**Background**

Small assembly shops order automation from a catalogue and have no robot specialist. They need a six-axis articulated robot arm that inserts, screws, glues and loads machines, standing on a table or hanging from a ceiling frame. We plan 400 a year.

**Goals**

- Carry 7 kg with its centre of mass up to 100 mm ahead of the tool face.
- Reach 900 mm from the first axis to the wrist's centre.
- Turn the first three axes at 270°/s or more, the last three at 480°/s or more.
- Turn the base by at least ±150° and tilt the wrist by at least ±105°.
- Repeat a position within ±0.05 mm.
- Hold its pose when power fails. On the first three axes, mechanical stops must catch the loaded arm from full speed.
- Let two 4 mm air tubes and a 4 mm signal cable pass through the centre of the last axis. No cable may hang outside between base and wrist.
- Let the customer change any motor on site with hand tools. An arm taken off for service must return to its old position.

**Constraints**

- Tables and ceiling frames have four M8 threads on a 202 mm square.
- The base with its connector stays within 270 mm of width and 400 mm of depth.
- Mass: at most 55 kg, with everything that stays on the table.
- Tools bolt to four M6 threads on a 63 mm circle, the ISO 9409-1 pattern.
- A separate cabinet supplies six 200 V servo motors, 2,350 W in all.
- Indoor use, IP40.
- Build cost: at most 8,000 euros without the cabinet, tooling included.

---

**Seven kilograms a metre out**

The worst case is the arm stretched level. I divide the reach into an upper arm of 440 mm and a forearm of 430 mm, set 35 mm above the elbow axis, with J2 30 mm ahead of J1: 30 + 440 + √(430² + 35²) = 901 mm. The tool face lies 80 mm beyond the wrist's centre and the load another 100 mm.

At J2 the load gives 7 × 9.81 × 1.051 = 72 N m. The arm's own weight adds about 101 N m by estimate, so J2 must hold 173 N m. J3 must hold 42 + 27 = 69 N m. J5 sees 7 × 9.81 × 0.18 = 12.4 N m plus about 1 for the wrist, and so does J4 when the wrist is bent square.

**Gears without backlash**

Planetary gears with 3 arcminutes of play would move the wrist by 0.00087 × 900 = 0.8 mm. The brief allows 0.05, so all six axes get strain wave reducers with crossed roller bearings.

A 750 W motor gives 2.39 N m at 3,000 rpm. At J2, 80:1 and 75% efficiency would yield 143 N m, too little; 160:1 would need 7,200 rpm at 270°/s, beyond the motor's 6,000. At 100:1 it gives 179 N m and runs at 5,167 rpm for 310°/s. A normal size 32 unit of this ratio is rated at 137 N m, so J2 takes the high-torque version at 178. J3 has 400 W and 80:1, for 76 N m.

J1 carries no gravity load. Its peak of 304 N m, against an estimated inertia of 16 kg m² with the load out in front, reaches 370°/s in about 0.3 s.

The last three axes share one 150 W motor size. J4 and J5 deliver 16.6 N m against 13.4. The flat unit of J6 is rated at 11 N m and would not carry J5, which gets a high-torque unit. J6 delivers 9.4 N m. The motors add up to 2,350 W.

**Drives inside the joints**

A J2 motor beside the shoulder would stand out by its own length, 120 mm. I put it inside the arm's drum, in line with the reducer, and do the same at J3.

The arm could hang on one cheek. But when J1 accelerates, up to 304 N m tries to tilt J2 sideways. A second bearing 157 mm from the reducer's turns that into 304 / 0.157 = 1.9 kN, against its rating of 8 kN. A crash at J1's stop is worse: 330 J over some 10° averages 1.9 kN m, or 12 kN here. The support is bolted on and its inner ring floats by 0.8 mm, so along the axis only the reducer locates the joint. The bearing's 110 mm bore lets the motor, 105 mm across its corners, come out.

At J1 an in-line motor would shut the only way for the cables. The motor stands upright in the connector box behind the axis, and a 40:40 belt drives a hollow reducer.

**A wrist with a hole through it**

A J6 motor in line with the flange is 94 mm long. It would push the tool far beyond 80 mm from J5 and fill the centre. Motors behind the elbow would need shafts through J4, where the cables go. So both wrist motors lie across the forearm fork and drive by belt. They cost J3 about 2 × 0.77 × 9.81 × 0.3 = 4.5 N m.

J6 turns the corner through two mitre gears ahead of its reducer. There, 0.1 mm of play at 15 mm radius is divided by 50, which leaves 0.004 mm at the tool screws. The price is coupling: when J5 bends, the controller must correct J6. A stainless tube of 10 mm bore lines the centre; three lines of 4 mm need 8.6.

For ±120° the wrist's nose must swing between the fork's cheeks with about 1 mm to spare. A rough casting cannot hold that, so those faces are milled.

**Stopping a runaway**

Two steel blocks meet 1° past J1's range. The one on the base shears its screws and crushes a polyamide buffer. By estimate the loaded arm brings 330 J and the buffer takes 360 J. A motor that still pushes with 304 N m adds 53 J over the 10° of crush, which is too much.

J2 and J3 have steel dogs that run in grooves between polyamide buffers. Buffers with a mean length of 25.8 mm at J2 and 14.8 at J3 would leave the most travel, but by estimate they would cover only about two thirds of top speed at J2 and 60% at J3. Above that the links themselves would meet. Full speed brings 1.5² = 2.25 times the energy at J2 and 1/0.6² = 2.8 times at J3. Crushed by the same share of its length, a buffer of the same section takes energy in proportion to that length, and the dog feels no more force. So J2 needs 25.8 × 2.25 = 58 mm and J3 14.8 × 2.8 = 41; they get 58 and 43.

This costs 35° at each end of J2 and 30° at each end of J3, travel that the brief leaves open. J2 keeps −70° to 98° and J3 −175° to 35°. The links meet only after 38° of crush at J2 and 32° at J3, where the short buffers would leave 3° and 2°.

**Sixteen cast shapes for 400 arms**

Iron links would weigh 2.7 times as much, and each extra kilogram in the forearm costs J2 about 7 N m, when it has 5 left. The links and most covers are therefore aluminium A356.

Die casting would need 16 dies. At 25,000 euros each, an assumed price, that is 1,000 euros on each arm of the first year. Sand casting needs only patterns and core boxes. It asks for walls of about 5 mm, 3.5 on covers, draft, and stock wherever a face must run, seal or show an even seam.

The J1 motor bracket is milled; the other brackets, the clamps and the drum ring are laser-cut sheet. Shafts, sleeves, the two hollow pulleys, round caps and cable tubes are turned. Stop blocks and buffers are milled from bar. Motors, gear sets, belts, bearings and connector are bought; the gear sets come in cases made to fit the links.

**Fourteen lines through a turning joint**

The harness rises through an acetal tube in J1, whose 30 mm bore holds a 21 mm bundle. It climbs the far cheek, hangs in a loop at J2 and another at J3, and passes J4 through a 17 mm tube. It is tied on both sides of J1 to J4. Loose wires in greased sleeves can wind into a helix, where jacketed cables would kink. It has no plugs between the links, so a worn harness is replaced whole.

**Building it and opening it again**

The base is built first, with belt and harness reached through its open floor. Shoulder, upper arm, elbow and forearm are then threaded over the harness and joined through the reducers; at J2 and J3 the support goes on last. The wrist is built on the bench. Key slots, and a pin at J5, set the zeros.

A 226 mm steel plate stays on the table, and two pins bring the arm back to its place. For a J2 or J3 motor, the arm is propped and the support drawn off along the harness. For J2 the oil is drained too. The J1 belt needs the base unbolted.

**Against the brief**

- Payload: to be tested at full stretch. J2 has 178 N m for 173, the thinnest margin, and the 173 rests on an estimate of the arm's own weight. Before release that weight must be summed from the model, and the motor's heat in its closed drum worked out.
- Reach: met, 901 mm for 900.
- Speed: met, at least 310°/s for 270 on the first three axes and 550 for 480 on the others.
- Range: met, base ±170° for ±150°, wrist ±120° for ±105°.
- Repeatability: to be tested.
- Holding without power: met by calculation. The brakes hold 250 N m at J2, 104 at J3 and 31 at J4 and J5, against 173, 69 and 13.4.
- Stops: missed at J1, to be tested at J2 and J3. By estimate the buffers of J2 and J3 take the loaded arm from full speed. J1's must first become longer and softer, to take the motor's push and spare J2's second bearing.
- Lines through the last axis: met, the tube takes all three.
- No cable outside: missed over the last 44 mm, and over 102 with the wrist bent to 120°, when the lines run 70 mm to its barrel and 32 round it. The harness ends at ports in the fork's gap, and the customer's own lines cross it into the wrist. A cover there would have to follow the wrist through ±120°, so I ask the buyer: may the lines and their slack stay open there? The model has no such cover, and its release waits for the answer. Harness life is to be tested.
- Motor change: to be tested, above all at J4, whose belt is hung on before its reducer goes in. Return to position: to be tested.
- Table or ceiling: met, by four M8 holes on the 202 mm square. Hanging needs other plugs at the breathers and a different J1 oil fill.
- Base space: met, 242 mm of 270 wide at the shoulder and 372 mm of 400 deep with the connector hood and its cable glands.
- Mass: met, 46 kg of 55 with the plate.
- Tool pattern: met, except at the rim, which is 76 mm across where the standard has 80 and must grow to that. With a raised hub, or a pin hole 30° from a thread, a tool made to the standard would need an adapter. So the flange has a 40 mm recess, and the pin hole replaces one of twelve flange screws, midway between two threads. The recess makes the flange 13 mm thick and 0.06 kg heavier than a hub would, which costs J2 0.6 N m.
- Supply: met, 200 V and 2,350 W.
- IP40: to be tested. The running gaps of J2 to J4 are 0.8 mm wide; from 1 mm on, a 1 mm wire would get in. They lie between milled faces, except on the far side of J2, where one face is the sheet drum ring. In its six screw notches the gap is up to 2.6 mm, and a wire can pass beside the heads, as far as the support's spigot and the sealed bearing. Countersunk screws must replace the notches. At J1 the gap is 1 mm, but a lip behind it stops the wire.
- Cost: not costed. Quotes, with the patterns' share, have yet to be summed against the 8,000 euros. Sand castings, sheet brackets, one wrist motor size and stock gear sets serve it.

design.py (build123d, millimetres) builds the pieces and their assembly, and ends with product, the parts list, where each made piece names the folder of its shop programs. Its other words: bodies: what moves as one, the first standing still; joins: how the copies of a body hold; joints: a tree, each at 0 in the pose drawn; couples: gears, screws, belts and cables; cables: drawn only; order: each copy with the way it comes from, and how far; show: about six seconds of the product at work; stands: false if it is held, hung or bolted down; mounted: what a wall, door or bench holds; yearly: how many are made in a year; spec: the ratings, loads, sizes and flows of such a product; drives: what moves each axis; tools: tool points with their payload; unit: two parts of one bought reducer or screw. Part 1 of 5:

FILE: design.py
import functools
import math
from typing import NamedTuple

from build123d import *


X, Y, Z = Vector(1, 0, 0), Vector(0, 1, 0), Vector(0, 0, 1)

# ---------------------------------------------------------------- Axes
# The arm faces -y; the reducers of J2 and J3 are on the near side, +x, and the harness climbs the far side.
J2_Y, J2_Z = -30, 380
UPPER_ARM, J4_RISE, FOREARM, FLANGE_Y = 440, 35, 430, -80
J2_AT, J3_AT, J4_AT, J5_AT = (J2_Y, J2_Z), (0, UPPER_ARM), (0, J4_RISE), (-FOREARM, 0)
POSE = {"J1": 0, "J2": -39.5, "J3": 24.2, "J4": 0, "J5": 30, "J6": 0}
RANGE = {"J1": (-170, 170), "J2": (-70, 98), "J3": (-175, 35), "J4": (-190, 190), "J5": (-120, 120), "J6": (-360, 360)}

# ---------------------------------------------------------------- General sizes
WALL, COVER_WALL = 5, 3.5  # cast walls
SEAM, EDGE_STOCK, COVER_DRAFT, DRAFT = 0.5, 2, 2, 1  # a cover's edges are milled where they make a seam
SPARE = 6  # how far a cast body runs past a machined face
LEAD = 0.5  # lead-in of every seat and spigot
EDGE_BREAK = 0.3  # of the cut edges that a hand meets; on the castings it is cut but not drawn
SLIP, PRESS = 0.04, 0.08  # on the diameter, taken off or added to the shaft
PIN_PRESS = 0.02  # a pressed pin's hole is reamed so much under size
BOND = 0.04  # play in the seat of a thin ring or tube, filled with retaining compound
PITCH = {3: 0.5, 4: 0.7, 5: 0.8, 6: 1, 8: 1.25, 10: 1}
CLEARANCE = {3: 3.4, 4: 4.5, 5: 5.5, 6: 6.6, 8: 9}
COUNTERBORE = {3: 6.2, 4: 8, 5: 9.5, 6: 11, 8: 14}
CAP_HEAD = {3: 5.5, 4: 7, 5: 8.5, 6: 10, 8: 13}  # ISO 4762
BUTTON_HEAD = {3: (5.7, 1.65), 4: (7.6, 2.2)}  # ISO 7380
SOCKET_KEY = {3: 2.5, 4: 3, 5: 4, 6: 5, 8: 6}
ZERO_KEY = 4  # a key of this width, laid across a joint in two slots, sets its zero


# ---------------------------------------------------------------- Sketch and solid helpers
def sign(way):
    return way.X + way.Y + way.Z


def across(way, level):
    """The plane square to way at that coordinate. Its sketch axes are the other two axes, in their order."""
    if way.X:
        return Plane((level, 0, 0), x_dir=Y, z_dir=X)
    if way.Y:
        return Plane((0, level, 0), x_dir=X, z_dir=-Y)
    return Plane.XY.offset(level)


def spot(way, level, at=(0, 0)):
    return across(way, level).from_local_coords(at)


def seat(way, level, at=(0, 0), turn=0):
    """A place on that plane whose z points along way."""
    return Location(Plane(spot(way, level, at), x_dir=across(way, level).x_dir, z_dir=way)) * Rot(0, 0, turn)


def polar(radius, angle, centre=(0, 0)):
    return centre[0] + radius * math.cos(math.radians(angle)), centre[1] + radius * math.sin(math.radians(angle))


def bolt_circle(count, d, start=0, centre=(0, 0)):
    return [polar(d / 2, start + 360 * k / count, centre) for k in range(count)]


def grid(us, vs):
    return [(u, v) for u in us for v in vs]


def both(value, centre=0):
    return centre - value, centre + value


def outline(points, radius=0):
    face = Face(Wire.make_polygon(points))
    turns = [(Vector(b) - Vector(a)).get_angle(Vector(c) - Vector(b)) for a, b, c in zip(points[-1:] + points, points, points[1:] + points)]
    corners = [face.vertices().sort_by_distance(point)[0] for point, turn in zip(points, turns) if turn > 10]
    return face.fillet_2d(radius, corners) if radius else face


def oblong(u0, u1, v0, v1, radius=0):
    return outline([(u0, v0), (u1, v0), (u1, v1), (u0, v1)], radius)


def drafted(half, v0, v1, radius):
    """An oblong whose two long sides rise to the parting line in the middle."""
    rise = half * math.tan(math.radians(DRAFT))
    return outline([(-half, v0), (0, v0 - rise), (half, v0), (half, v1), (0, v1 + rise), (-half, v1)], radius)


def disc(d, at=(0, 0)):
    return Face(Wire.make_circle(d / 2, Plane(origin=at)))


def slot(width, travel, at=(0, 0), turn=0):
    r, half = width / 2, travel / 2
    edges = [Edge.make_line((-half, -r), (half, -r)), Edge.make_three_point_arc((half, -r), (half + r, 0), (half, r)),
             Edge.make_line((half, r), (-half, r)), Edge.make_three_point_arc((-half, r), (-half - r, 0), (-half, -r))]
    return Pos(at) * Rot(0, 0, turn) * Face(Wire(edges))


def sector(inner, outer, half, radius):
    """A part of a ring, with its middle on the first axis."""
    arcs = [Edge.make_three_point_arc(polar(r, -half), (r, 0), polar(r, half)) for r in (inner, outer)]
    face = Face(Wire([*arcs, *(Edge.make_line(polar(inner, end), polar(outer, end)) for end in both(half))]))
    return face.fillet_2d(radius, face.vertices())


def wrapped(circles):
    """The outline of a band that is drawn tight round circles, each a diameter and a centre."""
    def leaves(one, other):
        apart = Vector(other[1]) - Vector(one[1])
        return math.degrees(math.atan2(apart.Y, apart.X) - math.acos((one[0] - other[0]) / 2 / apart.length))
    first = max(circles, key=lambda circle: circle[1][0] + circle[0] / 2)
    touched, angles = [first], [0]
    while len(touched) == 1 or touched[-1] != first:
        turn, after = min(((leaves(touched[-1], other) - angles[-1]) % 360, other) for other in circles if other != touched[-1])
        touched, angles = [*touched, after], [*angles, angles[-1] + turn]
    arcs = [Edge.make_three_point_arc(*(polar(d / 2, angle, at) for angle in (start, (start + end) / 2, end)))
            for (d, at), start, end in zip(touched[1:], angles[1:], [*angles[2:], angles[1] + 360])]
    return Face(Wire([edge for arc, after in zip(arcs, arcs[1:] + arcs[:1]) for edge in (arc, Edge.make_line(arc @ 1, after @ 0))]))


def prism(way, shape, a, b):
    return Solid.extrude(across(way, a).location * shape, way * sign(way) * (b - a))


def rod(way, d, a, b, at=(0, 0)):
    return Solid.make_cylinder(d / 2, abs(b - a), Plane(spot(way, min(a, b), at), x_dir=across(way, 0).x_dir, z_dir=way * sign(way)))


def rods(way, d, a, b, places):
    return [rod(way, d, a, b, at) for at in places]


def lugs(screws, d, a, b):
    """A boss round each screw, with a web that runs outward into the nearest wall."""
    middle = sum((Vector(at) for at in screws.at), Vector()) / len(screws.at)
    turns = [math.degrees(math.atan2(v - middle.Y, u - middle.X)) for u, v in screws.at]
    shapes = [Pos(at) * Rot(0, 0, turn) * slot(d, 2 * d, (d, 0)) for at, turn in zip(screws.at, turns)]
    return [prism(screws.way, shape, a, b) for shape in shapes]


def block(x0, x1, y0, y1, z0, z1):
    return Solid.make_box(x1 - x0, y1 - y0, z1 - z0, Plane((x0, y0, z0)))


def spun(section):
    """A section of (radius, z) points, or such a face, turned about z."""
    face = section if isinstance(section, Face) else outline(section)
    return Solid.revolve(Plane.XZ.location * face, 360, Axis.Z)


def sleeve_section(bore, d, z0, z1, edge):
    r, big = bore / 2, d / 2
    return [(r + edge, z0), (big - edge, z0), (big, z0 + edge), (big, z1 - edge), (big - edge, z1), (r + edge, z1), (r, z1 - edge), (r, z0 + edge)]


# ---------------------------------------------------------------- Machined features
# way points from the work to the tool; levels are coordinates along that axis.
class Flat(NamedTuple):
    """A milled face or pocket."""
    name: str
    way: Vector
    level: float
    shape: Face = oblong(-700, 700, -700, 700)
    height: float = 400

    def solids(self):
        return [prism(self.way, self.shape, self.level, self.level + sign(self.way) * self.height)]


class Bore(NamedTuple):
    """A round recess. A fit is H7 and has a lead-in at its mouth."""
    name: str
    way: Vector
    mouth: float
    level: float
    d: float
    at: tuple = (0, 0)
    fit: bool = False

    def solids(self):
        r, depth = self.d / 2, abs(self.mouth - self.level)
        side = [(r, depth - LEAD), (r + LEAD, depth)] if self.fit else [(r, depth)]
        return [seat(self.way, self.level, self.at) * spun([(0, 0), (r, 0), *side, (0, depth)])]


class Spigot(NamedTuple):
    """A round boss, cleared out to the diameter around, with a lead-in at its top."""
    name: str
    way: Vector
    mouth: float
    level: float
    d: float
    around: float
    at: tuple = (0, 0)

    def solids(self):
        r, depth = self.d / 2, abs(self.mouth - self.level)
        section = [(r, 0), (self.around / 2, 0), (self.around / 2, depth), (r - LEAD, depth), (r, depth - LEAD)]
        return [seat(self.way, self.level, self.at) * spun(section)]


class Holes(NamedTuple):
    """Like holes; kind is drill, counterbore, countersink, tap or ream."""
    name: str
    way: Vector
    mouth: float
    level: float
    d: float
    at: list
    kind: str = "drill"
    through: bool = False

    def solids(self):
        if self.kind == "countersink":
            return [seat(self.way, self.level, at) * spun([(0, 0), (self.d / 2, self.d / 2), (0, self.d / 2)]) for at in self.at]
        return [Bore(self.name, self.way, self.mouth, self.level, self.d, at, self.kind == "ream").solids()[0] for at in self.at]

    def broken(self):
        """The countersinks that break their mouths."""
        d = self.d + 2 * EDGE_BREAK
        return Holes(self.name, self.way, self.mouth, self.mouth - sign(self.way) * d / 2, d, self.at, "countersink")

    def threads(self):
        return [{"male": False, "d": self.d, "pitch": PITCH[self.d], "from": list(spot(self.way, self.mouth, at)), "to": list(spot(self.way, self.level, at))}
                for at in self.at]


class Slanted(NamedTuple):
    """A feature that is cut with the piece turned by tilt about z."""
    tilt: float
    cut: Holes

    def solids(self):
        return [Rot(0, 0, -self.tilt) * solid for solid in self.cut.solids()]


class RingGroove(NamedTuple):
    """A groove round a shaft along z."""
    d: float
    start: float
    width: float

    def solids(self):
        return [spun(oblong(self.d / 2, self.d, self.start, self.start + self.width))]


def zero_notch(way, level, radius, angle, centre=(0, 0)):
    """A notch for the zero key in a rim; its floor lies at this radius."""
    return Flat("Zero notch", way, level, slot(ZERO_KEY, 8, polar(radius + 4 + ZERO_KEY / 2, angle, centre), angle), 15)


class Screws(NamedTuple):
    """Like screws on one body: the heads face way and bear at seat, the thread begins at joint."""
    name: str
    body: str
    size: int
    length: float
    way: Vector
    seat: float
    joint: float
    at: list
    standard: str = "ISO4762"
    tilt: float = 0  # their sizes hold for the body turned by so much about z

    def frame(self):
        return FRAME[self.body] * Rot(0, 0, -self.tilt)

    def places(self):
        return [self.frame() * seat(self.way, self.seat, at) for at in self.at]

    def clear(self, way=None):
        """The clearance holes, drilled from the heads' side unless another way is given."""
        way = way or self.way
        mouth, level = (self.seat, self.joint) if way == self.way else (self.joint, self.seat)
        return Holes(self.name + " holes", way, mouth, level - sign(way) * 0.5, CLEARANCE[self.size], self.at)

    def sunk(self, depth):
        return Holes(self.name + " counterbores", self.way, self.seat + sign(self.way) * depth, self.seat, COUNTERBORE[self.size], self.at, "counterbore")

    def tapped(self):
        floor = self.seat - sign(self.way) * (self.length + 3 * PITCH[self.size] + 0.5)
        return Holes(self.name + " threads", self.way, self.joint, floor, self.size, self.at, "tap")

    def tapped_through(self, far, way=None):
        way = way or self.way
        mouth, level = (self.joint, far) if way == self.way else (far, self.joint)
        return Holes(self.name + " threads", way, mouth, level - sign(way) * 0.5, self.size, self.at, "tap", True)

    def far_side(self, name):
        """The same set, turned half round about y."""
        return self._replace(name=name, way=-self.way, seat=-self.seat, joint=-self.joint, at=[(y, -z) for y, z in self.at])


class Pins(NamedTuple):
    """Like pins to ISO 2338, pressed depth deep into the face at joint and standing out along way."""
    name: str
    body: str
    d: int
    length: float
    way: Vector
    joint: float
    depth: float
    at: list

    def frame(self):
        return FRAME[self.body]

    def places(self):
        return [self.frame() * seat(self.way, self.joint - sign(self.way) * self.depth, at) for at in self.at]

    def pressed(self, far=None):
        """Blind, or through to the far face."""
        level = self.joint - sign(self.way) * (self.depth + 1.5) if far is None else far - sign(self.way) * 0.5
        return Holes(self.name + " holes", self.way, self.joint, level, self.d - PIN_PRESS, self.at, "ream", far is not None)

    def mating(self):
        """In the other piece the first pin finds a reamed hole, and the second a short slot that points at the first."""
        floor, (first, second) = self.joint + sign(self.way) * (self.length - self.depth + 2), self.at
        toward = math.degrees(math.atan2(first[1] - second[1], first[0] - second[0]))
        return [Holes(self.name + " hole", -self.way, self.joint, floor, self.d, [first], "ream"),
                Flat(self.name + " slot", -self.way, floor, slot(self.d, 1.5, second, toward), self.length)]


def machined(blank, cuts, room=None):
    """A blank, less its cored room and its machined features."""
    with BuildPart() as piece:
        add(blank)
        if room:
            add(room, mode=Mode.SUBTRACT)
        add([solid for cut in cuts for solid in cut.solids()], mode=Mode.SUBTRACT)
    return piece.part


def blended(first, second, radius, mode=Mode.ADD):
    """Two bodies, joined or one cut by the other, with a blend where they meet."""
    with BuildPart() as body:
        add(first)
        add(second, mode=mode)
        fillet(body.edges(Select.NEW), radius)
    return body.part


def turned(section, cuts=()):
    with BuildPart() as piece:
        with BuildSketch(Plane.XZ):
            add(section if isinstance(section, Face) else outline(section))
        revolve(axis=Axis.Z)
        for cut in cuts:
            add(cut.solids(), mode=Mode.SUBTRACT)
    return piece.part


def pierced(shape, openings):
    with BuildSketch() as sketch:
        add(shape)
        add(openings, mode=Mode.SUBTRACT)
    return sketch.face()


class Sheet(NamedTuple):
    """A laser-cut piece on z = 0. Its tabs bend toward -z from y = edge, with an inner radius of one thickness."""
    shape: Face
    thickness: float
    edge: float = 0
    tabs: tuple = ()  # each drawn from y = 0, where the bend ends
    cuts: tuple = ()

    def part(self):
        t = self.thickness
        with BuildPart() as piece:
            extrude(self.shape, amount=t, dir=Z)
            for tab in self.tabs:
                span = tab.bounding_box()
                add(Solid.revolve(Plane.XZ.offset(-self.edge).location * oblong(span.min.X, span.max.X, 0, t), -90, Axis((0, self.edge, -t), X)))
                extrude(Pos(0, self.edge + t, -t) * Rot(-90, 0, 0) * tab, amount=t, dir=Y)
            for cut in self.cuts:
                add(cut.solids(), mode=Mode.SUBTRACT)
        return piece.part


def screw_holes(size, places):
    return [disc(CLEARANCE[size], at) for at in places]


# ---------------------------------------------------------------- Sculpted limbs
# A row: place along the limb, tilt, half width at the creases, crown of the sides, front and rear crease, bulge of front and rear, corner.
SHOULDER_ROWS = (
    (226, 0, 98, 9.4, -44, 44, 63.4, 63.4, 3),
    (255, 0, 98, 9.4, -44, 44, 63.4, 63.4, 3),
    (290, 0, 103, 7.5, -55, 48, 42, 43, 3),
    (315, 1, 110, 6, -68, 48, 20, 29, 3),
    (348, 6, 115.5, 4.6, -85, 43, 4, 9, 3),
    (J2_Z, 12, 117, 4, J2_Y - 65.5, J2_Y + 65.5, 1.8, 1.8, 3))
ARM_ROWS = (
    (0, 0, 72, 2, -58, 60, 2, 2, 3),
    (30, 0, 69, 2.5, -53, 67, 2, 2, 3),
    (70, 0, 61, 3, -42, 73, 2, 2, 3),
    (130, 0, 64, 3.5, -32, 75, 2, 2, 3),
    (185, 2, 75, 4, -32, 76, 2, 2, 3),
    (230, 4, 85, 4, -36, 77.5, 3, 3, 3),
    (295, 6, 94.5, 4, -46, 79, 3, 3, 3),
    (378, 8, 98.5, 4, -58, 75, 4, 4, 3),
    (UPPER_ARM, 8, 99, 4, -66.5, 66.5, 4, 4, 3))
ELBOW_ROWS = (
    (-64, 0, 52, 2, -8, 14, 2, 2, 5),
    (-58, 0, 54, 3, -16, 55, 3, 4, 7),
    (-42, 0, 55, 4.5, -20, 86, 4, 5, 7),
    (-15, 0, 55, 4.5, -20, 97, 5, 5, 7),
    (30, 0, 55, 4.5, -20, 96.5, 5, 5, 7),
    (90, 0, 55.5, 4.5, -20, 93.5, 5, 5, 7),
    (154, 0, 55.5, 5.5, -21, 91, 5, 5, 7))
FOREARM_ROWS = (
    (142, 0, 55.5, 5.5, -56, 56, 5, 5, 7),
    (235, 0, 55.5, 5.5, -56.5, 56.5, 5, 5, 7),
    (300, 0, 55.5, 5.5, -56.5, 56.5, 5, 5, 7),
    (355, 0, 55, 6, -54, 54, 5, 5, 7),
    (405, 0, 54, 7, -46.5, 46.5, 4, 4, 6),
    (FOREARM, 0, 53.5, 7.5, -42.5, 42.5, 3, 3, 6))


def pillow(half, crown, front, rear, bulge_front, bulge_rear, corner):
    """A section of four arcs with blended corners."""
    corners = [Vector(half, front), Vector(half, rear), Vector(-half, rear), Vector(-half, front)]
    middle = (front + rear) / 2
    crests = [Vector(half + crown, middle), Vector(0, rear + bulge_rear), Vector(-half - crown, middle), Vector(0, front - bulge_front)]
    sides = [Edge.make_three_point_arc(corners[k], crests[k], corners[(k + 1) % 4]) for k in range(4)]
    sides = [side.trim(corner / side.length, 1 - corner / side.length) for side in sides]
    edges, pull = [], 0.6 * corner
    for side, after in zip(sides, sides[1:] + sides[:1]):
        edges += [side, Edge.make_bezier(side @ 1, side @ 1 + (side % 1) * pull, after @ 0 - (after % 0) * pull, after @ 0)]
    return Wire(edges)


def even(rows, count):
    """Rows at even steps, on curves that pass through the given ones and never overshoot them."""
    steps = [math.hypot(b[0] - a[0], max(abs(v - u) for u, v in zip(a[4:6], b[4:6]))) for a, b in zip(rows, rows[1:])]
    rates = [[(v - u) / h for u, v in zip(a, b)] for a, b, h in zip(rows, rows[1:], steps)]
    slopes = [rates[0], *([2 * p * q / (p + q) if p * q > 0 else 0 for p, q in zip(a, b)] for a, b in zip(rates, rates[1:])), rates[-1]]
    out = []
    for i in range(count):
        s, k = i * sum(steps) / (count - 1), 0
        while k < len(steps) - 1 and s > steps[k]:
            s, k = s - steps[k], k + 1
        t, h = s / steps[k], steps[k]
        out.append([(1 + 2 * t) * (1 - t) ** 2 * a + t * (1 - t) ** 2 * h * p + t * t * (3 - 2 * t) * b + t * t * (t - 1) * h * q
                    for a, b, p, q in zip(rows[k], rows[k + 1], slopes[k], slopes[k + 1])])
    return out


@functools.cache
def limb(rows, wall=0, round_end=True, lying=False, count=12):
    """A loft through rows, along z or lying along -y. The round end is the last section, swung about the joint."""
    wires = []
    for at, tilt, half, crown, front, rear, bulge_front, bulge_rear, corner in even(rows, count):
        middle, depth = (front + rear) / 2, (rear - front) / 2 - wall
        place = Rot(90 * lying, 0, 0) * Pos(0, middle, at) * Rot(tilt, 0, 0)
        wires.append(pillow(half - wall, crown, -depth, depth, bulge_front, bulge_rear, corner).moved(place))
    solid = Solid.make_loft(wires)
    if round_end:
        half = Face(wires[-1]).split(Plane(place * Plane.XZ.location), Keep.TOP)
        solid = solid.fuse(Solid.revolve(half, -180, Axis.X.located(place))).clean()
    return solid


def shoulder_limb(wall=0):
    return limb(SHOULDER_ROWS, wall)


def arm_limb(wall=0):
    return limb(ARM_ROWS, wall, count=16)


def elbow_limb(wall=0):
    return limb(ELBOW_ROWS, wall, False, True, 18)


def forearm_limb(wall=0):
    return limb(FOREARM_ROWS, wall, True, True)


def around(shape):
    return pierced(oblong(*both(700), *both(700)), shape)


def seam_edge(screws, shape):
    return Flat("Seam edge", screws.way, screws.joint - sign(screws.way) * 0.5, around(shape))


class Cover(NamedTuple):
    """The part of a limb's skin that lies beyond the joint of its screws and within shape, as a closed tray."""
    limb: object
    shape: Face
    screws: Screws

    def inset(self, by):
        return Face(self.shape.outer_wire().offset_2d(-by, kind=Kind.INTERSECTION))

    def skin(self):
        way, joint = self.screws.way, self.screws.joint
        foot = self.inset(SEAM - EDGE_STOCK - SPARE * math.tan(math.radians(COVER_DRAFT)))
        with BuildPart() as skin:
            extrude(across(way, joint - sign(way) * SPARE).location * foot, amount=40, dir=way, taper=COVER_DRAFT)
            add(self.limb(), mode=Mode.INTERSECT)
        return skin.part

    def room(self):
        way, joint, out = self.screws.way, self.screws.joint, sign(self.screws.way)
        with BuildPart() as room:
            add(prism(way, self.inset(SEAM + COVER_WALL + 0.5), joint - out * (SPARE + 1), joint + out * 40))
            add(self.limb(COVER_WALL), mode=Mode.INTERSECT)
            add(lugs(self.screws, COUNTERBORE[self.screws.size] + 5, joint - out * 10, joint + out * 50), mode=Mode.SUBTRACT)
        return room.part

    def cuts(self):
        return [Flat("Joint face", -self.screws.way, self.screws.joint), self.screws.sunk(25), self.screws.clear(-self.screws.way),
                seam_edge(self.screws, self.inset(SEAM))]

    def recess(self, name):
        """What the housing leaves free for it."""
        return Flat(name, self.screws.way, self.screws.joint, self.shape)


# ---------------------------------------------------------------- Bought units
class Motor(NamedTuple):
    """An AC servo motor: z = 0 is the flange's face, the shaft points to +z, the sockets to +y."""
    watts: int
    brake_torque: float
    frame: float
    corners: float
    flange: float
    stack: float
    brake: tuple  # diameter, length
    encoder: tuple
    pilot: float
    shaft: tuple
    key: float  # a motor without one has a flat
    circle: float
    screw: int
    grams: tuple  # stator, rotor, brake, encoder

    def bought(self):
        return (f"AC servo motor {self.watts} W 200 V, 3000 rpm rated, 6000 rpm top speed, frame {self.frame}, shaft {self.shaft[0]} x {self.shaft[1]} with oil seal, "
                f"brake {self.brake_torque} N m 24 V and 17-bit absolute encoder")

    def holes(self, centre=(0, 0), turn=0):
        return bolt_circle(4, self.circle, 45 + turn, centre)

    def end_thread(self):
        return Holes("Shaft thread", Z, self.shaft[1], self.shaft[1] - 2.5 * self.key, self.key, [(0, 0)], "tap")

    def socket_block(self):
        """Width, length and top. On the small motors it is narrow, so that a driver passes it on its way to the screws."""
        return (*SOCKET_BLOCK, self.brake[0] / 2 + PLUGS[-1][1] + 2.5) if self.key else (self.frame / 2, self.brake[1], self.frame / 2 + 2)

    def socket(self, side):
        """The mouth of the power (-1) or the encoder socket (1), with z pointing out: to the rear on the large motors, to the side on the small."""
        _, length, top = self.socket_block()
        if self.key:
            return Location(Plane((side * SOCKET_PITCH / 2, self.brake[0] / 2 + 0.5 + PLUGS[side][1] / 2, -self.stack - length), x_dir=-X, z_dir=-Z))
        return Location(Plane((0, top, -self.stack - length / 2 - 1 - side * PLUGS[-1][1] / 2), x_dir=side * X, z_dir=Y))


MOTOR_750 = Motor(750, 2.5, 80, 105, 8, 66, (64, 32), (52, 22), 70, (19, 35), 6, 90, 6, (1650, 620, 620, 110))
MOTOR_400 = Motor(400, 1.3, 60, 80, 7, 58, (48, 32), (40, 20), 50, (14, 30), 5, 70, 5, (880, 310, 340, 70))
MOTOR_150 = Motor(150, 0.48, 40, 54, 5, 56, (32, 22), (28, 16), 30, (8, 25), 0, 46, 4, (435, 145, 150, 40))
WRIST_MOTOR = MOTOR_150._replace(shaft=(8, 15))
SOCKET_BLOCK, SOCKET_PITCH, SOCKET_CAVITY = (32, 14), 15, 8  # width, length; from one socket to the other; depth
PLUGS = {-1: (14, 10), 1: (10, 7)}  # width and height of the power and the encoder plug: neither mates in the other's socket
PLUG_GRIP, PLUG_KEY, PLUG_LATCH = 8, 2, (4, 0.8, 0.5)  # length outside the socket; the cut corner; the latch's width, thickness and barb
SHAFT_FLAT, KEY_PROUD, KEY_LENGTH = 0.5, 2, 16
SEAL_CORD, SEAL_GROOVE = 1.5, (2.1, 1.15)  # O-rings in face grooves: width, depth


def seal_groove(bore):
    r = (bore + SEAL_CORD) / 2
    return spun(oblong(*both(SEAL_GROOVE[0] / 2, r), -SEAL_GROOVE[1], SEAL_GROOVE[1]))


class SealSeat(NamedTuple):
    """The groove of an O-ring in a milled face."""
    name: str
    way: Vector
    level: float
    bore: float
    at: tuple

    def solids(self):
        return [seat(self.way, self.level, self.at) * seal_groove(self.bore)]


def rotor_room(motor, play):
    return rod(Z, 0.55 * motor.frame - 2 * play, -motor.stack + 5 + play / 8, -motor.flange - 3 - play / 8)


@functools.cache
def make_stator(motor):
    with BuildPart() as stator:
        with BuildSketch():
            Rectangle(motor.frame, motor.frame)
            Circle(motor.corners / 2, mode=Mode.INTERSECT)
        extrude(amount=-motor.stack)
        relief = CAP_HEAD[motor.screw] + 1
        with BuildSketch(Plane.XY.offset(-motor.flange)):
            with PolarLocations(motor.circle / 2 + relief / 2, 4, 45):
                SlotOverall(2 * relief, relief)
        extrude(amount=-motor.stack, mode=Mode.SUBTRACT)
        add(rod(Z, motor.pilot - SLIP, 0, 2.5))
        chamfer(stator.edges().group_by(Axis.Z)[-1], LEAD)
        add(rods(Z, CLEARANCE[motor.screw], -motor.flange, 0, motor.holes()), mode=Mode.SUBTRACT)
        add([rotor_room(motor, 0), rod(Z, motor.shaft[0] + 0.06, -motor.stack, 3)], mode=Mode.SUBTRACT)
        if motor.key:
            add(seal_groove(motor.pilot + 2), mode=Mode.SUBTRACT)
    return stator.part


@functools.cache
def make_rotor(motor):
    d, length = motor.shaft
    with BuildPart() as rotor:
        add(rod(Z, d, -motor.stack - motor.brake[1] - motor.encoder[1] / 2, length))
        chamfer(rotor.edges().group_by(Axis.Z)[-1], LEAD)
        add(rotor_room(motor, 0.4))
        if motor.key:
            add(block(d / 4, d / 2 + KEY_PROUD, *both(motor.key / 2), length - 2 - KEY_LENGTH, length - 2))
            add(motor.end_thread().solids(), mode=Mode.SUBTRACT)
        else:
            add(block(d / 2 - SHAFT_FLAT, d, -d, d, 5, length), mode=Mode.SUBTRACT)
    return rotor.part


def plug_outline(side, play=0):
    u, v = (size / 2 + play for size in PLUGS[side])
    return outline([(-side * x, y) for x, y in ((-u, -v), (u, -v), (u, v - PLUG_KEY), (u - PLUG_KEY, v), (-u, v))[::-side]])


@functools.cache
def make_plug(side):
    """z = 0 lies on the socket's mouth. The latch springs from its tip, and is pressed at its free end."""
    (width, thickness, barb), top = PLUG_LATCH, PLUGS[side][1] / 2
    with BuildPart() as plug:
        extrude(Pos(0, 0, -SOCKET_CAVITY) * plug_outline(side), amount=SOCKET_CAVITY + PLUG_GRIP, dir=Z)
        chamfer(plug.edges().group_by(Axis.Z)[0], 0.3)
        add(block(*both(width / 2 + 0.5), top - thickness - 1, top, 1.5 - SOCKET_CAVITY, PLUG_GRIP), mode=Mode.SUBTRACT)
        add([block(*both(width / 2), top - thickness, top, 1 - SOCKET_CAVITY, PLUG_GRIP - 2),
             prism(X, outline([(top, -4), (top + barb, -1.5), (top, -1.5)]), *both(width / 2))])
    return plug.part


@functools.cache
def make_brake(motor):
    with BuildPart() as brake:
        add(spun(sleeve_section(motor.shaft[0] + 1, motor.brake[0], -motor.stack - motor.brake[1], -motor.stack, 0.5)))
        width, length, top = motor.socket_block()
        add(block(*both(width / 2), motor.brake[0] / 4, top, -motor.stack - length, -motor.stack))
        for side, (_, height) in PLUGS.items():
            cavity = [prism(Z, plug_outline(side, 0.1), -SOCKET_CAVITY, 0), block(*both(PLUG_LATCH[0] / 2 + 0.2), 0, height / 2 + 1, -4.5, -1.4)]
            add([motor.socket(side) * solid for solid in cavity], mode=Mode.SUBTRACT)
    return brake.part


@functools.cache
def make_encoder(motor):
    (d, length), front = motor.encoder, -motor.stack - motor.brake[1]
    with BuildPart() as encoder:
        add(rod(Z, d, front - length, front))
        fillet(encoder.edges().group_by(Axis.Z)[0], 2)
        add(rod(Z, motor.shaft[0] + 1, front - length / 2 - 1, front), mode=Mode.SUBTRACT)
    return encoder.part


def hub_bore(d, key, z0, z1):
    """The bore of a pulley or wave generator, with its keyway on +x."""
    bore = rod(Z, d + 0.02, z0, z1)
    return [bore, block(0, d / 2 + KEY_PROUD + 0.2, *both(key / 2 + 0.01), z0, z1)] if key else [bore]


class Reducer(NamedTuple):
    """A strain wave unit with a crossed roller bearing: z = 0 is the case's seat, the output faces +z."""
    kind: str
    ratio: int
    rated: float
    case: tuple  # steps: diameter, from, to
    output: tuple
    teeth: tuple
    web: float  # thickness of the output flange
    centre: float  # hole in it
    hub: tuple  # steps of the wave generator's shaft
    bore: float
    bolts: tuple  # count, circle, size, first angle
    taps: tuple
    grams: tuple  # case, flexspline and output, wave generator
    filling: tuple  # the lubricant, and the most rpm at the input with it
    dowel: tuple  # diameter, length; half of it stands in a radial slot of the unit
    case_slot: tuple  # radius, angle
    output_slot: tuple = ()
    seal: float = 0  # bore of the O-ring in the case's seat
    output_seal: float = 0
    sunk: float = 0
    thread: float = 0  # depth of the output's threads, where they are longer than its web is thick
    input_taps: tuple = ()
    recess: tuple = ()
    oil_holes: tuple = ()  # through the output flange, above and below the axis: diameter, circle
    filler: tuple = ()  # the port in the output flange: radius, angle

    def bought(self):
        return (f"strain wave reducer, {self.kind}, {self.ratio} to 1, {self.rated} N m, with sealed crossed roller bearing, "
                "in {}, input to {} rpm".format(*self.filling))

    def case_pin(self, joint, body, way, level, centre=(0, 0)):
        return Pins(f"{joint} case pin", body, *self.dowel, way, level, self.dowel[1] / 2, [polar(*self.case_slot, centre)])

    def output_pin(self, joint, body, way, level, centre=(0, 0)):
        return Pins(f"{joint} output pin", body, *self.dowel, way, level, self.dowel[1] / 2, [polar(*self.output_slot, centre)])

    def dowel_slot(self, place, level):
        d, length = self.dowel
        return prism(Z, slot(d + 0.02, 1, polar(*place), place[1]), *both(length / 2 + 0.5, level))

    def counterbores(self, places, way=Z):
        mouth = self.case[-1][2] if way == Z else self.case[0][1]
        return Holes("Counterbores", way, mouth, mouth - sign(way) * self.sunk, CAP_HEAD[self.bolts[2]] + 0.5, places)

    def thread_floor(self):
        return self.output[2] - (self.thread or self.web - 1)

    def bolt_holes(self, centre=(0, 0)):
        return bolt_circle(self.bolts[0], self.bolts[1], self.bolts[3], centre)

    def output_holes(self, centre=(0, 0)):
        return WRIST_PATTERN if not self.taps else bolt_circle(self.taps[0], self.taps[1], self.taps[3], centre)

    def output_threads(self):
        return Holes("Output threads", Z, self.output[2], self.thread_floor(), self.taps[2] if self.taps else 3, self.output_holes(), "tap")

    def input_threads(self):
        return Holes("Input threads", -Z, self.hub[0][1], self.hub[0][2], self.input_taps[2], bolt_circle(*self.input_taps[:2]), "tap")

    def oil_ways(self, centre=(0, 0)):
        return bolt_circle(2, self.oil_holes[1], 90, centre)

    def filler_thread(self):
        return Holes("Filler thread", Z, self.output[2], self.output[2] - self.web, PLUG[0], [polar(*self.filler)], "tap", True)

    def race(self, play):
        r, z = self.output[0] / 2 + play, (self.output[1] + self.case[-1][2]) / 2
        return spun([(r - 1, z - 1.5), (r, z - 1.5), (r + 1, z), (r, z + 1.5), (r - 1, z + 1.5)])


PLUG = (8, 6)  # of the oil and grease ports: thread, length
WRIST_PATTERN = [polar(22, side * angle) for angle in (45, 75, 105) for side in (1, -1)]  # keeps clear of the J6 gear and tube
# The gear sets, with their sizes and ratings, are those of the usual series. Their maker builds them into cases that fit the links, as for any robot of a series.
J1_UNIT = Reducer("hollow unit 32, bore 36", 80, 118, ((115, -32.5, 0), (147, 0, 11), (112, 11, 21)), (97, 10, 25), (82, -24, -9), 10, 44.1,
                  ((54, -39.5, -33), (44, -33, 24)), 36, (12, 132, 5, 15), (12, 72, 5, 15), (3060, 640, 400), ("oil", 7000),
                  (5, 10), (66, 270), (36, 270), input_taps=(6, 45, 4), filler=(29, 300))
J2_UNIT = Reducer("high-torque cup unit 32", 100, 178, ((112, 0, 38),), (84, 26, 47), (80, 2, 16), 13, 16,
                  ((32, 2, 25),), 19, (12, 100, 5, 0), (12, 66, 6, 15), (1250, 720, 330), ("oil", 7000),
                  (5, 10), (50, 45), (33, 0), seal=77, output_seal=76, sunk=7, oil_holes=(5, 68))
J3_UNIT = Reducer("high-torque cup unit 25", 80, 82, ((86, 0, 35),), (65, 24, 44), (61, 2, 14), 11, 14,
                  ((25, 2, 23),), 14, (12, 76, 4, 0), (10, 50, 5, 0), (680, 380, 160), ("grease", 5600),
                  (5, 10), (37, 45), (25, 270), seal=56, output_seal=58, sunk=4.5)
J4_UNIT = Reducer("hollow unit 20, bore 21", 50, 25, ((74, -25.5, 0), (95, 0, 8), (72, 8, 14)), (62, 6, 19), (51, -18, -8), 10, 26.1,
                  ((34, -31.5, -26), (26, -26, 18)), 21, (12, 84, 3, 15), (8, 46, 4, 0), (900, 300, 130), ("grease", 6500),
                  (3, 8), (42, 270), (23, 292.5), input_taps=(6, 27.5, 3))
J5_UNIT = Reducer("high-torque cup unit 17", 50, 21, ((72, -8, 0), (59, 0, 7)), (50, 0.5, 20.5), (43, -7, -0.5), 4.5, 10.1,
                  ((10, -16, -9), (14, -9, 14), (10, 14, 19.5)), 0, (8, 65, 3, 0), (), (200, 140, 85), ("grease", 7300),
                  (3, 8), (32.5, 22.5), sunk=5, thread=8)
J6_UNIT = Reducer("flat hollow unit 17, bore 16", 50, 11, ((56, -3, 0), (92, 0, 13)), (74, 5, 14), (43, -2, 3.5), 5.5, 24,
                  ((24, -8, 3.5),), 16, (12, 85, 3, 15), (12, 62, 3, 15), (350, 200, 60), ("grease", 7300),
                  (3, 8), (42, 90), seal=60, output_seal=34, thread=7.5, recess=(30, 2.5))
END_WEB = 3  # the wave generators of J2 and J3 are screwed to the end of the motor's shaft, with thread lock
STOP_R, DOG_SIZE, DOG_FOOT = 53, (15, 13, 3.1), 6  # the dog's width, its height over the face and its corners; its thickness under the screws
OVERRUN = 0.5  # degrees from the end of the range to the buffer
STOP_GROOVE, CRUSH_HEIGHT = 16.2, 12  # the groove's width; the height of the polyamide buffers of J1 to J3, which a crash crushes


class Stop(NamedTuple):
    """A steel dog, let into a face of the turning link. It runs in a groove of the cheek, and meets a buffer that fills each end of it."""
    joint: str
    face: float
    angle: float  # of the dog's middle
    half: float
    screws: tuple  # their radius, and their angle from the middle
    crush: float  # the arc of a buffer, up to the centre of its round end
    sink: float = 5  # the dog's depth in its seat

    def height(self):
        return self.sink + DOG_SIZE[1]

    def shape(self, play=0):
        width, _, corner = DOG_SIZE
        return sector(*both(width / 2 + play, STOP_R), self.half + math.degrees(play / STOP_R), corner + play)

    def holes(self, turn):
        return [polar(self.screws[0], angle) for angle in both(self.screws[1], turn)]

    def dog_screws(self, body, length, thread_from):
        return Screws(f"{self.joint} dog screw", body, 5, length, X, self.face - self.sink + DOG_FOOT, thread_from, self.holes(self.angle))

    def dog_seat(self, way, face):
        return Flat("Dog seat", way, face - self.sink, Rot(0, 0, self.angle) * self.shape(0.05), self.height())

    def dog_cuts(self):
        """The pockets for the screws' heads open to the inside where they leave no wall."""
        (radius, spread), top, d = self.screws, self.height(), COUNTERBORE[5]
        pockets = [Flat("Head pocket", Z, DOG_FOOT, slot(d, 10, polar(radius - 5, angle), angle)) for angle in both(spread)] if radius < STOP_R else [
            Holes("Counterbores", Z, top, DOG_FOOT, d, self.holes(0), "counterbore")]
        return [*pockets, Holes("Screw holes", Z, DOG_FOOT, -0.5, CLEARANCE[5], self.holes(0))]

    def dog(self):
        with BuildPart() as dog:
            extrude(self.shape(), amount=self.height(), dir=Z)
        return machined(dog.part, self.dog_cuts())

    def floor(self):
        return self.face + DOG_SIZE[1] + 0.5

    def ends(self, beyond=0):
        """The angles at which the dog meets its buffers, or so far beyond them."""
        (low, high), past = RANGE[self.joint], self.half + OVERRUN + beyond
        return self.angle + low - past, self.angle + high + past

    def crush_outline(self, width=STOP_GROOVE + PRESS):
        """The face that the dog meets lies on the first axis."""
        with BuildSketch() as buffer:
            SlotArc(CenterArc((0, 0), STOP_R, 0, self.crush), width)
            add(oblong(0, 2 * STOP_R, 0, 2 * STOP_R), mode=Mode.INTERSECT)
        return buffer.face()

    def groove(self, centre, room=0):
        start, end = self.ends(self.crush)
        with BuildSketch() as groove:
            SlotArc(CenterArc((0, 0), STOP_R, start, end - start), STOP_GROOVE)
            if room:
                Circle(room / 2)
        return Flat("Stop groove", -X, self.floor(), Pos(centre) * groove.face(), self.height())


def make_reducer_case(unit, cuts=()):
    back, front = unit.case[0][1], unit.case[-1][2]
    with BuildPart() as case:
        add([rod(Z, d - SLIP, z0, z1) for d, z0, z1 in unit.case])
        chamfer(case.edges().group_by(Axis.Z)[0] + case.edges().group_by(Axis.Z)[-1], LEAD)
        add([rod(Z, unit.output[0] + 0.1, unit.output[1] - 0.3, front), unit.race(0.05)], mode=Mode.SUBTRACT)
        add(rod(Z, unit.teeth[0] + 0.1, unit.teeth[1] - 0.4, front), mode=Mode.SUBTRACT)
        add(rod(Z, unit.hub[min(1, len(unit.hub) - 1)][0] + 0.1, back, front), mode=Mode.SUBTRACT)
        add([*rods(Z, CLEARANCE[unit.bolts[2]], back, front, unit.bolt_holes()), unit.dowel_slot(unit.case_slot, 0)], mode=Mode.SUBTRACT)
        for cut in cuts:
            add(cut.solids(), mode=Mode.SUBTRACT)
        if unit.seal:
            add(seal_groove(unit.seal), mode=Mode.SUBTRACT)
    return case.part


@functools.cache
def make_flexspline(unit):
    (d, inner, face), (cup, rim, _) = unit.output, unit.teeth
    with BuildPart() as flexspline:
        add(rod(Z, d - SLIP, inner, face))
        chamfer(flexspline.edges().group_by(Axis.Z)[-1], LEAD)
        add([unit.race(-SLIP / 2), rod(Z, cup, rim, inner)])
        add([rod(Z, cup - 1.2, rim, unit.thread_floor() - 1), rod(Z, cup - 4, rim, face - unit.web), rod(Z, unit.centre, rim, face)], mode=Mode.SUBTRACT)
        add(unit.output_threads().solids(), mode=Mode.SUBTRACT)
        if unit.output_slot:
            add(unit.dowel_slot(unit.output_slot, face), mode=Mode.SUBTRACT)
        if unit.output_seal:
            add(Pos(0, 0, face) * seal_groove(unit.output_seal), mode=Mode.SUBTRACT)
        if unit.recess:
            add(rod(Z, unit.recess[0], face - unit.recess[1], face), mode=Mode.SUBTRACT)
        if unit.oil_holes:
            add(rods(Z, unit.oil_holes[0], face - unit.web, face, unit.oil_ways()), mode=Mode.SUBTRACT)
        if unit.filler:
            add(unit.filler_thread().solids(), mode=Mode.SUBTRACT)
    return flexspline.part


@functools.cache
def make_wave_generator(unit, motor=None):
    (cup, z0, z1), rear, front = unit.teeth, unit.hub[0][1], unit.hub[-1][2]
    with BuildPart() as generator:
        add([rod(Z, cup - 1.3, z0, z1), *(rod(Z, *step) for step in unit.hub)])
        if unit.filling[0] == "oil":  # the oil passes between the balls of its bearing, drawn as holes
            add(rods(Z, 6, z0, z1, bolt_circle(8, cup - 12)), mode=Mode.SUBTRACT)
        if motor:
            add([*hub_bore(unit.bore, motor.key, rear, front - END_WEB), rod(Z, CLEARANCE[motor.key], rear, front)], mode=Mode.SUBTRACT)
        elif unit.input_taps:
            add([rod(Z, unit.bore, rear, front), *unit.input_threads().solids()], mode=Mode.SUBTRACT)
        elif unit.bore:
            add(rod(Z, unit.bore, rear, front) - block(unit.bore / 2 - SHAFT_FLAT, 20, -20, 20, rear, front), mode=Mode.SUBTRACT)
        else:
            add(block(unit.hub[0][0] / 2 - SHAFT_FLAT, 20, -20, 20, rear, unit.hub[0][2] - 1), mode=Mode.SUBTRACT)
    return generator.part


class Drive(NamedTuple):
    """A timing belt stage: the motor's pulley at the origin, the driven one on +x, the belt's middle at z = 0."""
    pitch: int
    teeth: int
    width: float
    driver: int
    driven: int

    def radius(self, teeth):
        return teeth * self.pitch / (2 * math.pi)

    def outside(self, teeth):
        return self.radius(teeth) - PITCH_LINE[self.pitch]

    def lean(self, centres):
        return math.asin((self.radius(self.driver) - self.radius(self.driven)) / centres)

    def centres(self):
        centres = self.teeth * self.pitch / 3
        for _ in range(20):
            a = self.lean(centres)
            wrapped = self.radius(self.driver) * (math.pi + 2 * a) + self.radius(self.driven) * (math.pi - 2 * a)
            centres = (self.teeth * self.pitch - wrapped) / (2 * math.cos(a))
        return centres

    def path(self):
        """For a length along the pitch line and a height over it, the point of the loop."""
        r1, r2, centres = self.radius(self.driver), self.radius(self.driven), self.centres()
        a = self.lean(centres)
        run, wrap = centres * math.cos(a), r2 * (math.pi - 2 * a)

        def point(s, h):
            if s < run:
                return (r1 + h) * math.sin(a) + s * math.cos(a), (r1 + h) * math.cos(a) - s * math.sin(a)
            if s < run + wrap:
                return polar(r2 + h, math.degrees(math.pi / 2 - a - (s - run) / r2), (centres, 0))
            if s < 2 * run + wrap:
                s -= run + wrap
                return centres + (r2 + h) * math.sin(a) - s * math.cos(a), -(r2 + h) * math.cos(a) - s * math.sin(a)
            return polar(r1 + h, math.degrees(a - math.pi / 2 - (s - 2 * run - wrap) / r1))
        return point

    def motor_pulley(self):
        """The pulleys' places, turned so that the belt's teeth lie in their grooves."""
        return Rot(0, 0, 90 - math.degrees(self.lean(self.centres())) + 180 / self.driver)

    def driven_pulley(self):
        a = self.lean(self.centres())
        turn = math.pi / 2 - a + (self.centres() * math.cos(a) - self.pitch / 2) / self.radius(self.driven)
        return Pos(self.centres(), 0, 0) * Rot(0, 0, math.degrees(turn) % (360 / self.driven))

    def groove(self, teeth):
        """One flank of the groove that lies on +x: where the tip's arc begins, its centre, the ends of the straight, and the centre of the root."""
        (depth, root, tip, flare), outside = GROOVE[self.pitch], self.outside(teeth)
        centre, along, aside = Vector(outside - depth + root, 0), Vector(polar(1, flare)), Vector(polar(1, flare + 90))
        start = centre + aside * (root + tip)
        length = math.sqrt((outside - tip) ** 2 - start.dot(aside) ** 2) - start.dot(along)
        corner = start + along * length
        return corner * (outside / (outside - tip)), corner, corner - aside * tip, centre + aside * root, centre

    def grooves(self, teeth, z0, z1):
        (land, _, top, foot, centre), (_, root, tip, _) = self.groove(teeth), GROOVE[self.pitch]
        with BuildPart() as grooves:
            with BuildSketch(Plane.XY.offset(z0), mode=Mode.PRIVATE) as groove:
                with BuildLine():
                    Polyline((1.05 * land.X, 0), 1.05 * land, land)
                    RadiusArc(land, top, tip)
                    Line(top, foot)
                    RadiusArc(foot, centre - X * root, -root)
                    mirror(about=Plane.XZ)
                make_face()
            with PolarLocations(0, teeth):
                add(Solid.extrude(groove.sketch.face(), Z * (z1 - z0)))
        return grooves.part

    def bought(self):
        return f"timing belt {PROFILE[self.pitch]}, {self.width} wide, endless, {self.teeth * self.pitch} long, {self.teeth} teeth"


PROFILE, PITCH_LINE, BELT_BACK = {3: "3GT", 5: "HTD 5M"}, {3: 0.38, 5: 0.57}, {3: 0.8, 5: 1.17}
GROOVE = {3: (1.14, 0.85, 0.25, 3), 5: (2.16, 1.56, 0.48, 7)}  # of the 3GT and the HTD 5M pulley: depth, radii of root and tip, flare of each flank
# Half a tooth of each belt, from its crest to its root: along, deep. That of 5M is 2.06 high, with R1.49 and root fillets of R0.43. Drawn as a polygon
BELT_TOOTH = {3: ((0.3, 1.08), (0.72, 0.65), (0.85, 0.15), (1.05, 0)), 5: ((0.4, 2.02), (1.1, 1.6), (1.48, 0.8), (1.6, 0.15), (1.9, 0))}
J1_DRIVE, J4_DRIVE, J5_DRIVE, J6_DRIVE = Drive(5, 72, 12, 40, 40), Drive(5, 40, 9, 20, 26), Drive(3, 112, 6, 20, 26), Drive(3, 117, 6, 30, 26)


@functools.cache
def make_belt(drive):
    point, p, land = drive.path(), drive.pitch, PITCH_LINE[drive.pitch]
    tooth = [(-u, h) for u, h in BELT_TOOTH[p][::-1]] + list(BELT_TOOTH[p])
    inside = [point((k + 0.5) * p + u, -land + 0.02 - h) for k in range(drive.teeth) for u, h in tooth]
    r1, r2, centres = drive.radius(drive.driver) + BELT_BACK[p], drive.radius(drive.driven) + BELT_BACK[p], drive.centres()
    lean = 90 - math.degrees(drive.lean(centres))
    with BuildPart() as belt:
        with BuildSketch():
            with BuildLine():
                Line(polar(r1, lean), polar(r2, lean, (centres, 0)))
                ThreePointArc(polar(r2, lean, (centres, 0)), (centres + r2, 0), polar(r2, -lean, (centres, 0)))
                Line(polar(r2, -lean, (centres, 0)), polar(r1, -lean))
                ThreePointArc(polar(r1, -lean), (-r1, 0), polar(r1, lean))
            make_face()
            Polygon(*inside[::-1], align=None, mode=Mode.SUBTRACT)
        extrude(amount=drive.width / 2, both=True)
    return belt.part


class Pulley(NamedTuple):
    """A bought pulley, with a set screw on +x that bears on the shaft's key or flat. The belt is slid on over the pulley that has no flanges."""
    drive: Drive
    teeth: int
    bore: float
    key: float
    screw: tuple
    flanged: bool = True

    def half(self):
        return self.drive.width / 2 + (1 if self.flanged else 0.5)

    def tip(self):
        return self.bore / 2 + (KEY_PROUD if self.key else -SHAFT_FLAT)

    def thread(self):
        return Holes("Set screw thread", X, self.drive.outside(self.teeth), self.bore / 2 - 1, self.screw[0], [(0, 0)], "tap")

    def set_screw(self):
        return seat(X, self.tip() + self.screw[1])

    def bought(self):
        return (f"timing pulley {PROFILE[self.drive.pitch]}, {self.teeth} teeth, {self.drive.width} mm belt, bore {self.bore}"
                + ", keyway" * bool(self.key) + ", no flanges" * (not self.flanged))


J1_MOTOR_PULLEY = Pulley(J1_DRIVE, J1_DRIVE.driver, MOTOR_750.shaft[0], MOTOR_750.key, (5, 16))
J4_MOTOR_PULLEY = Pulley(J4_DRIVE, J4_DRIVE.driver, MOTOR_150.shaft[0], 0, (4, 8))
J5_MOTOR_PULLEY = Pulley(J5_DRIVE, J5_DRIVE.driver, WRIST_MOTOR.shaft[0], 0, (3, 4))
J6_MOTOR_PULLEY = Pulley(J6_DRIVE, J6_DRIVE.driver, WRIST_MOTOR.shaft[0], 0, (3, 8))
WRIST_PULLEY = Pulley(J5_DRIVE, J5_DRIVE.driven, J5_UNIT.hub[0][0], 0, (3, 5), False)

@functools.cache
def make_pulley(pulley):
    drive = pulley.drive
    r, half = drive.outside(pulley.teeth), pulley.half()
    with BuildPart() as wheel:
        Cylinder(r, 2 * half)
        add(drive.grooves(pulley.teeth, -half, half), mode=Mode.SUBTRACT)
        if pulley.flanged:
            add([rod(Z, 2 * r + drive.pitch, side * (half - 0.7), side * half) for side in (1, -1)])
        add([*hub_bore(pulley.bore, pulley.key, -half, half), *pulley.thread().solids()], mode=Mode.SUBTRACT)
    return wheel.part


# Mitre gears: the apex is the origin, the hub points to +z. The Zerol teeth are drawn straight
MITRE_MODULE, MITRE_TEETH, MITRE_FACE, MITRE_BACKLASH = 1, 30, 5, 0.08
MITRE_BORE, MITRE_HUB, MITRE_BOSS, MITRE_BACK = 17, (25, 25), 19.5, 26.5
MITRE_THREAD = Holes("Set screw thread", X, MITRE_HUB[0] / 2, MITRE_BORE / 2 - 1, 3, [(0, 20.5)], "tap")
MITRE_SCREW = seat(X, MITRE_BORE / 2 - SHAFT_FLAT + 4, MITRE_THREAD.at[0])


@functools.cache
def make_mitre_gear():
    pitch_r = MITRE_MODULE * MITRE_TEETH / 2
    cone = pitch_r * math.sqrt(2)
    base, small = cone * math.cos(math.radians(20)), 1 - MITRE_FACE / cone

    def on_back_cone(height, aside=0, scale=1):
        return Vector(pitch_r + height / math.sqrt(2), aside, pitch_r - height / math.sqrt(2)) * scale

    def half_gap(height):
        involute = [math.tan(a) - a for a in (math.acos(base / (cone + height)), math.radians(20))]
        return (cone + height) * ((math.pi * MITRE_MODULE / 4 + MITRE_BACKLASH / 2) / cone + involute[0] - involute[1])

    flank = [(h, half_gap(h)) for h in (-1.25, -0.6, 0, 0.6, 1.3)]
    sections = [Wire.make_polygon([on_back_cone(h, w, scale) for h, w in flank + [(h, -w) for h, w in flank[::-1]]]) for scale in (small - 0.05, 1.02)]
    gap = Solid.make_loft(sections, ruled=True)
    toe, tip_small, tip, heel = (on_back_cone(h, 0, scale) for h, scale in ((-2.5, small), (1, small), (1, 1), (-3.5, 1)))
    r = MITRE_BORE / 2
    section = [(r, toe.Z), (toe.X, toe.Z), (tip_small.X, tip_small.Z), (tip.X, tip.Z), (MITRE_HUB[0] / 2, heel.Z),
               (MITRE_HUB[0] / 2, MITRE_HUB[1]), (MITRE_BOSS / 2, MITRE_HUB[1]), (MITRE_BOSS / 2, MITRE_BACK), (r, MITRE_BACK)]
    with BuildPart() as gear:
        add(spun(section))
        with PolarLocations(0, MITRE_TEETH):
            add(gap, mode=Mode.SUBTRACT)
        add(MITRE_THREAD.solids(), mode=Mode.SUBTRACT)
    return gear.part


# Ball bearings: bore, outside, width; one side on z = 0. The outer rings are bonded; the inner rings slide on their spigots, so that supports and cap come off by hand.
# The motors of J2 and J3 pass through the bore of theirs. Each reducer alone locates its joint, so the inner rings float clear of their shoulders.
DRUM_BEARING, J5_BEARING, GEAR_BEARING = (110, 126, 8), (35, 47, 7), (17, 26, 5)
DRUM_FLOAT, J5_FLOAT = 0.8, 0.5
DRUM_SHOULDER = DRUM_BEARING[1] - 5  # it bears on the outer ring only


@functools.cache
def make_bearing_ring(bearing, outer):
    bore, d, width = bearing
    split = bore + (d - bore) / 3
    with BuildPart() as ring:
        add(spun(sleeve_section(split + 0.5, d, 0, width, 0.3) if outer else sleeve_section(bore, split - 0.1, 0, width, 0.3)))
        if bearing != GEAR_BEARING:  # the row of balls, drawn as one bead on the inner ring
            with Locations((0, 0, width / 2)):
                Torus(split / 2, (d - bore) / 10 + 0.05 * outer, mode=Mode.SUBTRACT if outer else Mode.ADD)
    return ring.part


def hexagon(across_flats, z0, z1):
    return prism(Z, outline(bolt_circle(6, across_flats / math.cos(math.radians(30)))), z0, z1)


@functools.cache
def make_screw(standard, size, length):
    r, tip = size / 2, 0.12 * size
    shank = [(0, -length), (r - tip, -length), (r, tip - length), (r, 0)]
    if standard == "ISO4762":
        head, top, key = CAP_HEAD[size] / 2, size, SOCKET_KEY[size]
        section = [*shank, (head, 0), (head, 0.9 * top), (head - 0.1 * top, top), (0, top)]
    elif standard == "ISO7380":
        head, top, key = BUTTON_HEAD[size][0] / 2, BUTTON_HEAD[size][1], SOCKET_KEY[size] - 0.5
        section = [*shank, (head, 0), (head, 0.15 * top), (0.91 * head, 0.4 * top), (0.4 * head, top), (0, top)]
    else:
        section, top, key = [*shank, (0, 0)], 0, size / 2
    with BuildPart() as screw:
        add(spun(section))
        add(hexagon(key, top - 0.55 * (top or size / 1.5), top), mode=Mode.SUBTRACT)
    return screw.part


@functools.cache
def make_pin(d, length):
    r, edge = d / 2, d / 10
    return turned([(0, 0), (r - edge, 0), (r, edge), (r, length - edge), (r - edge, length), (0, length)])


@functools.cache
def make_bush(bore, d, length):
    return turned(oblong(bore / 2, d / 2, 0, length))


@functools.cache
def make_o_ring(bore):
    with BuildPart() as ring:
        Torus((bore + SEAL_CORD) / 2, SEAL_CORD / 2)
    return ring.part


@functools.cache
def make_lip_seal(shaft, d, width):
    """The air side lies on z = 0. The rubber of rim and lip is drawn into bore and shaft."""
    r, room = shaft / 2, (d - shaft) / 2
    section = [(0.3, 0), (0.93, 0), (1.01, 0.1), (1.01, 0.9), (0.93, 1), (0.72, 1), (0.72, 0.28), (0.42, 0.28), (0.36, 0.9), (0.25, 0.92), (-0.03, 0.72), (0.2, 0.28)]
    return turned([(r + u * room, v * width) for u, v in section])


CIRCLIP = (16, 15.2, 1, 1.1, 2.2, 3.7)  # DIN 471: shaft, groove, thickness, groove's width, back, lugs


def make_circlip():
    _, groove, thickness, _, back, lug = CIRCLIP
    with BuildPart() as clip:
        with BuildSketch():
            with Locations((0, 0.2 * back)):
                Circle(groove / 2 + 0.8 * back)
            add(oblong(-5, 5, -groove, 0) & disc(groove + 2 * lug))
            add([disc(groove), oblong(-1.6, 1.6, -groove, 0), *(disc(1.7, (x, -9)) for x in both(3.3))], mode=Mode.SUBTRACT)
        extrude(amount=thickness)
    return clip.part


TIE, TIE_HEAD = (4.8, 1.3), (8, 7.9, 5.6)  # width, thickness; length, width, height


def make_cable_tie(bundle):
    """Drawn tight round this outline; the head stands on its lowest point."""
    (width, thickness), (length, wide, height), low = TIE, TIE_HEAD, bundle.bounding_box().min.Y
    with BuildPart() as tie:
        extrude(pierced(Face(bundle.outer_wire().offset_2d(thickness)), bundle), amount=width / 2, both=True)
        add(block(*both(length / 2), low - height, low - thickness / 2, *both(wide / 2)))
    return tie.part


class HarnessBracket(NamedTuple):
    """Its tongue lies along the bundle, and a tie round its waist takes the pull and the twist."""
    foot: tuple  # width, length, thickness
    holes: list  # across the foot, and back from the bend
    screw: int
    tongue: tuple  # width, length, place of the tie, waist
    bundle: float

    def offset(self):
        """From the bend to the middle of the bundle."""
        return 2 * self.foot[2] + self.bundle / 2

    def sheet(self):
        (width, length, thickness), (wide, long, tie, waist) = self.foot, self.tongue
        foot = oblong(*both(width / 2), -length, 10, 3) & oblong(*both(width / 2), -length, 0)
        notches = [oblong(*sorted((side * waist / 2, side * wide)), *both(TIE[0] / 2 + 0.6, tie), 0.5) for side in (1, -1)]
        tab = pierced(oblong(*both(wide / 2), -10, long, 2) & oblong(*both(wide / 2), 0, long), notches)
        return Sheet(pierced(foot, screw_holes(self.screw, [(u, -v) for u, v in self.holes])), thickness, 0, [tab])

    def tie_place(self):
        return Pos(0, 0, -self.foot[2] - self.tongue[2])

    def tied(self):
        """The outline of the waist and the bundle on it."""
        thickness, waist = self.foot[2], self.tongue[3]
        return wrapped([*((1, (u, thickness + 0.5)) for u in both(waist / 2)), (self.bundle, (0, self.offset()))])


EARTH_LUG, EARTH_BARREL = (8, 0.8, 4), (4, 2.6, 7)  # ring, thickness, tongue; outside, bore, length
BARREL = Pos(6.5, 0, 2) * Rot(0, 70, 0)  # it rises from the tongue


@functools.cache
def make_earth_lug():
    (ring, thickness, tongue), (d, bore, length) = EARTH_LUG, EARTH_BARREL
    with BuildPart() as lug:
        with BuildSketch():
            Circle(ring / 2)
            Rectangle(ring, tongue, align=(Align.MIN, Align.CENTER))
            Circle(2.15, mode=Mode.SUBTRACT)
        extrude(amount=thickness)
        add(BARREL * rod(Z, d, 0, length))
        add(BARREL * rod(Z, bore, 2, length), mode=Mode.SUBTRACT)
    return lug.part


def fitted(group):
    """The placed copies of a set of screws or pins."""
    piece = make_screw(group.standard, group.size, group.length) if isinstance(group, Screws) else make_pin(group.d, group.length)
    return [place * piece for place in group.places()]


# ---------------------------------------------------------------- Base and J1
# z = 0 is the underside of the foot.
STAND, STAND_T, STAND_CORNER, STAND_HOLE = 226, 20, 5, 101
FOOT, FOOT_R, FOOT_TOP, FOOT_EDGE, FOOT_SEAT, FOOT_NOTCH = 192, 13, 17, 13.5, 10, 69
FOOT_WASHER = (8.4, 20, 2)
BASE_FOOT_D, BASE_TOP_D, BASE_TOP, BASE_WALL = 178.4, 214.8, 229, 4.5
BOX_HALF, BOX_BOTTOM, BOX_TOP, BOX_R, BOX_REAR = 68, 6, 185, 12, 146
WINDOW = oblong(-57, 57, 14, 174, 7)
PAD_X, PAD_Z, PAD_SIZE, PAD_PITCH = 108, 208, (52, 21), 38  # transport pads
LUG_HALF, LUG_FRONT, LUG_Z, ZERO_SLOT = 9, -116, (214, 242), (16, 228.5)  # the slot: length, height
FLOOR_T, FLOOR_OPENING, FLOOR_RECESS, FLOOR_SHEET = 11, 146, (169, 4), 1.5
J1_DECK, J1_SEAT, J1_CHAMBER = 198, 210, 194
J1_MOTOR_Z, J1_BELT_Z, J1_MOTOR_AT = 135, 161.25, (0, J1_DRIVE.centres())
J1_BRACKET_T, J1_BRACKET_SIZE, J1_CHEEK = 12, (112, 84), (14, 20, 35)  # the motor's plate, and the cheek under each of its sides: width, thickness, height
J1_BRACKET_Y = J1_MOTOR_AT[1] + J1_BRACKET_SIZE[1] / 2
J1_SHIM, J1_LUG = (14, 37, 2), (24, 98, 133)  # the lugs that the cheeks bear on: depth, from, to
J1_LUG_FACE = J1_BRACKET_Y - J1_CHEEK[1] - J1_SHIM[2]
WINDOW_FLOOR, EARTH_BOSS = 134, (44, 122, 28)  # the boss of the earth screw: its inner side, front and top
# J1 stops where the noses of two like blocks meet, 1 degree past the range. One is let into the shoulder. The other lies in a track of the base,
# between two polyamide buffers: a crash shears its screws, and drives it some 10 degrees into one of them. Block and buffer are then renewed.
J1_STOP_RADII, J1_STOP_FOOT, J1_STOP_NOSE = (74, 92), (20, 12), (4.5, 21)  # half the angle about J1 and the height, of foot and nose
J1_STOP_HOLES, J1_STOP_UNDER_HEAD = (83, 13), 6.5  # radius, angle from the middle
J1_BUFFER, J1_ABUTMENT, TRACK_PLAY, TRACK_CORNER = (77, 12), 16, 0.1, 3.1  # its inner radius and half its angle; the angle of the cast block behind it
J1_BUFFER_R, J1_BUFFER_TURNS = (J1_BUFFER[0] + J1_STOP_RADII[1]) / 2, both(J1_STOP_FOOT[0] + J1_BUFFER[1], 90)
J1_TRACK_HALF, J1_TRACK_TOP = J1_STOP_FOOT[0] + 2 * J1_BUFFER[1], J1_SEAT + CRUSH_HEIGHT
J1_HARNESS = HarnessBracket((24, 25, 3), grid(both(6.5), (18,)), 4, (16, 42, 35, 12), 21)
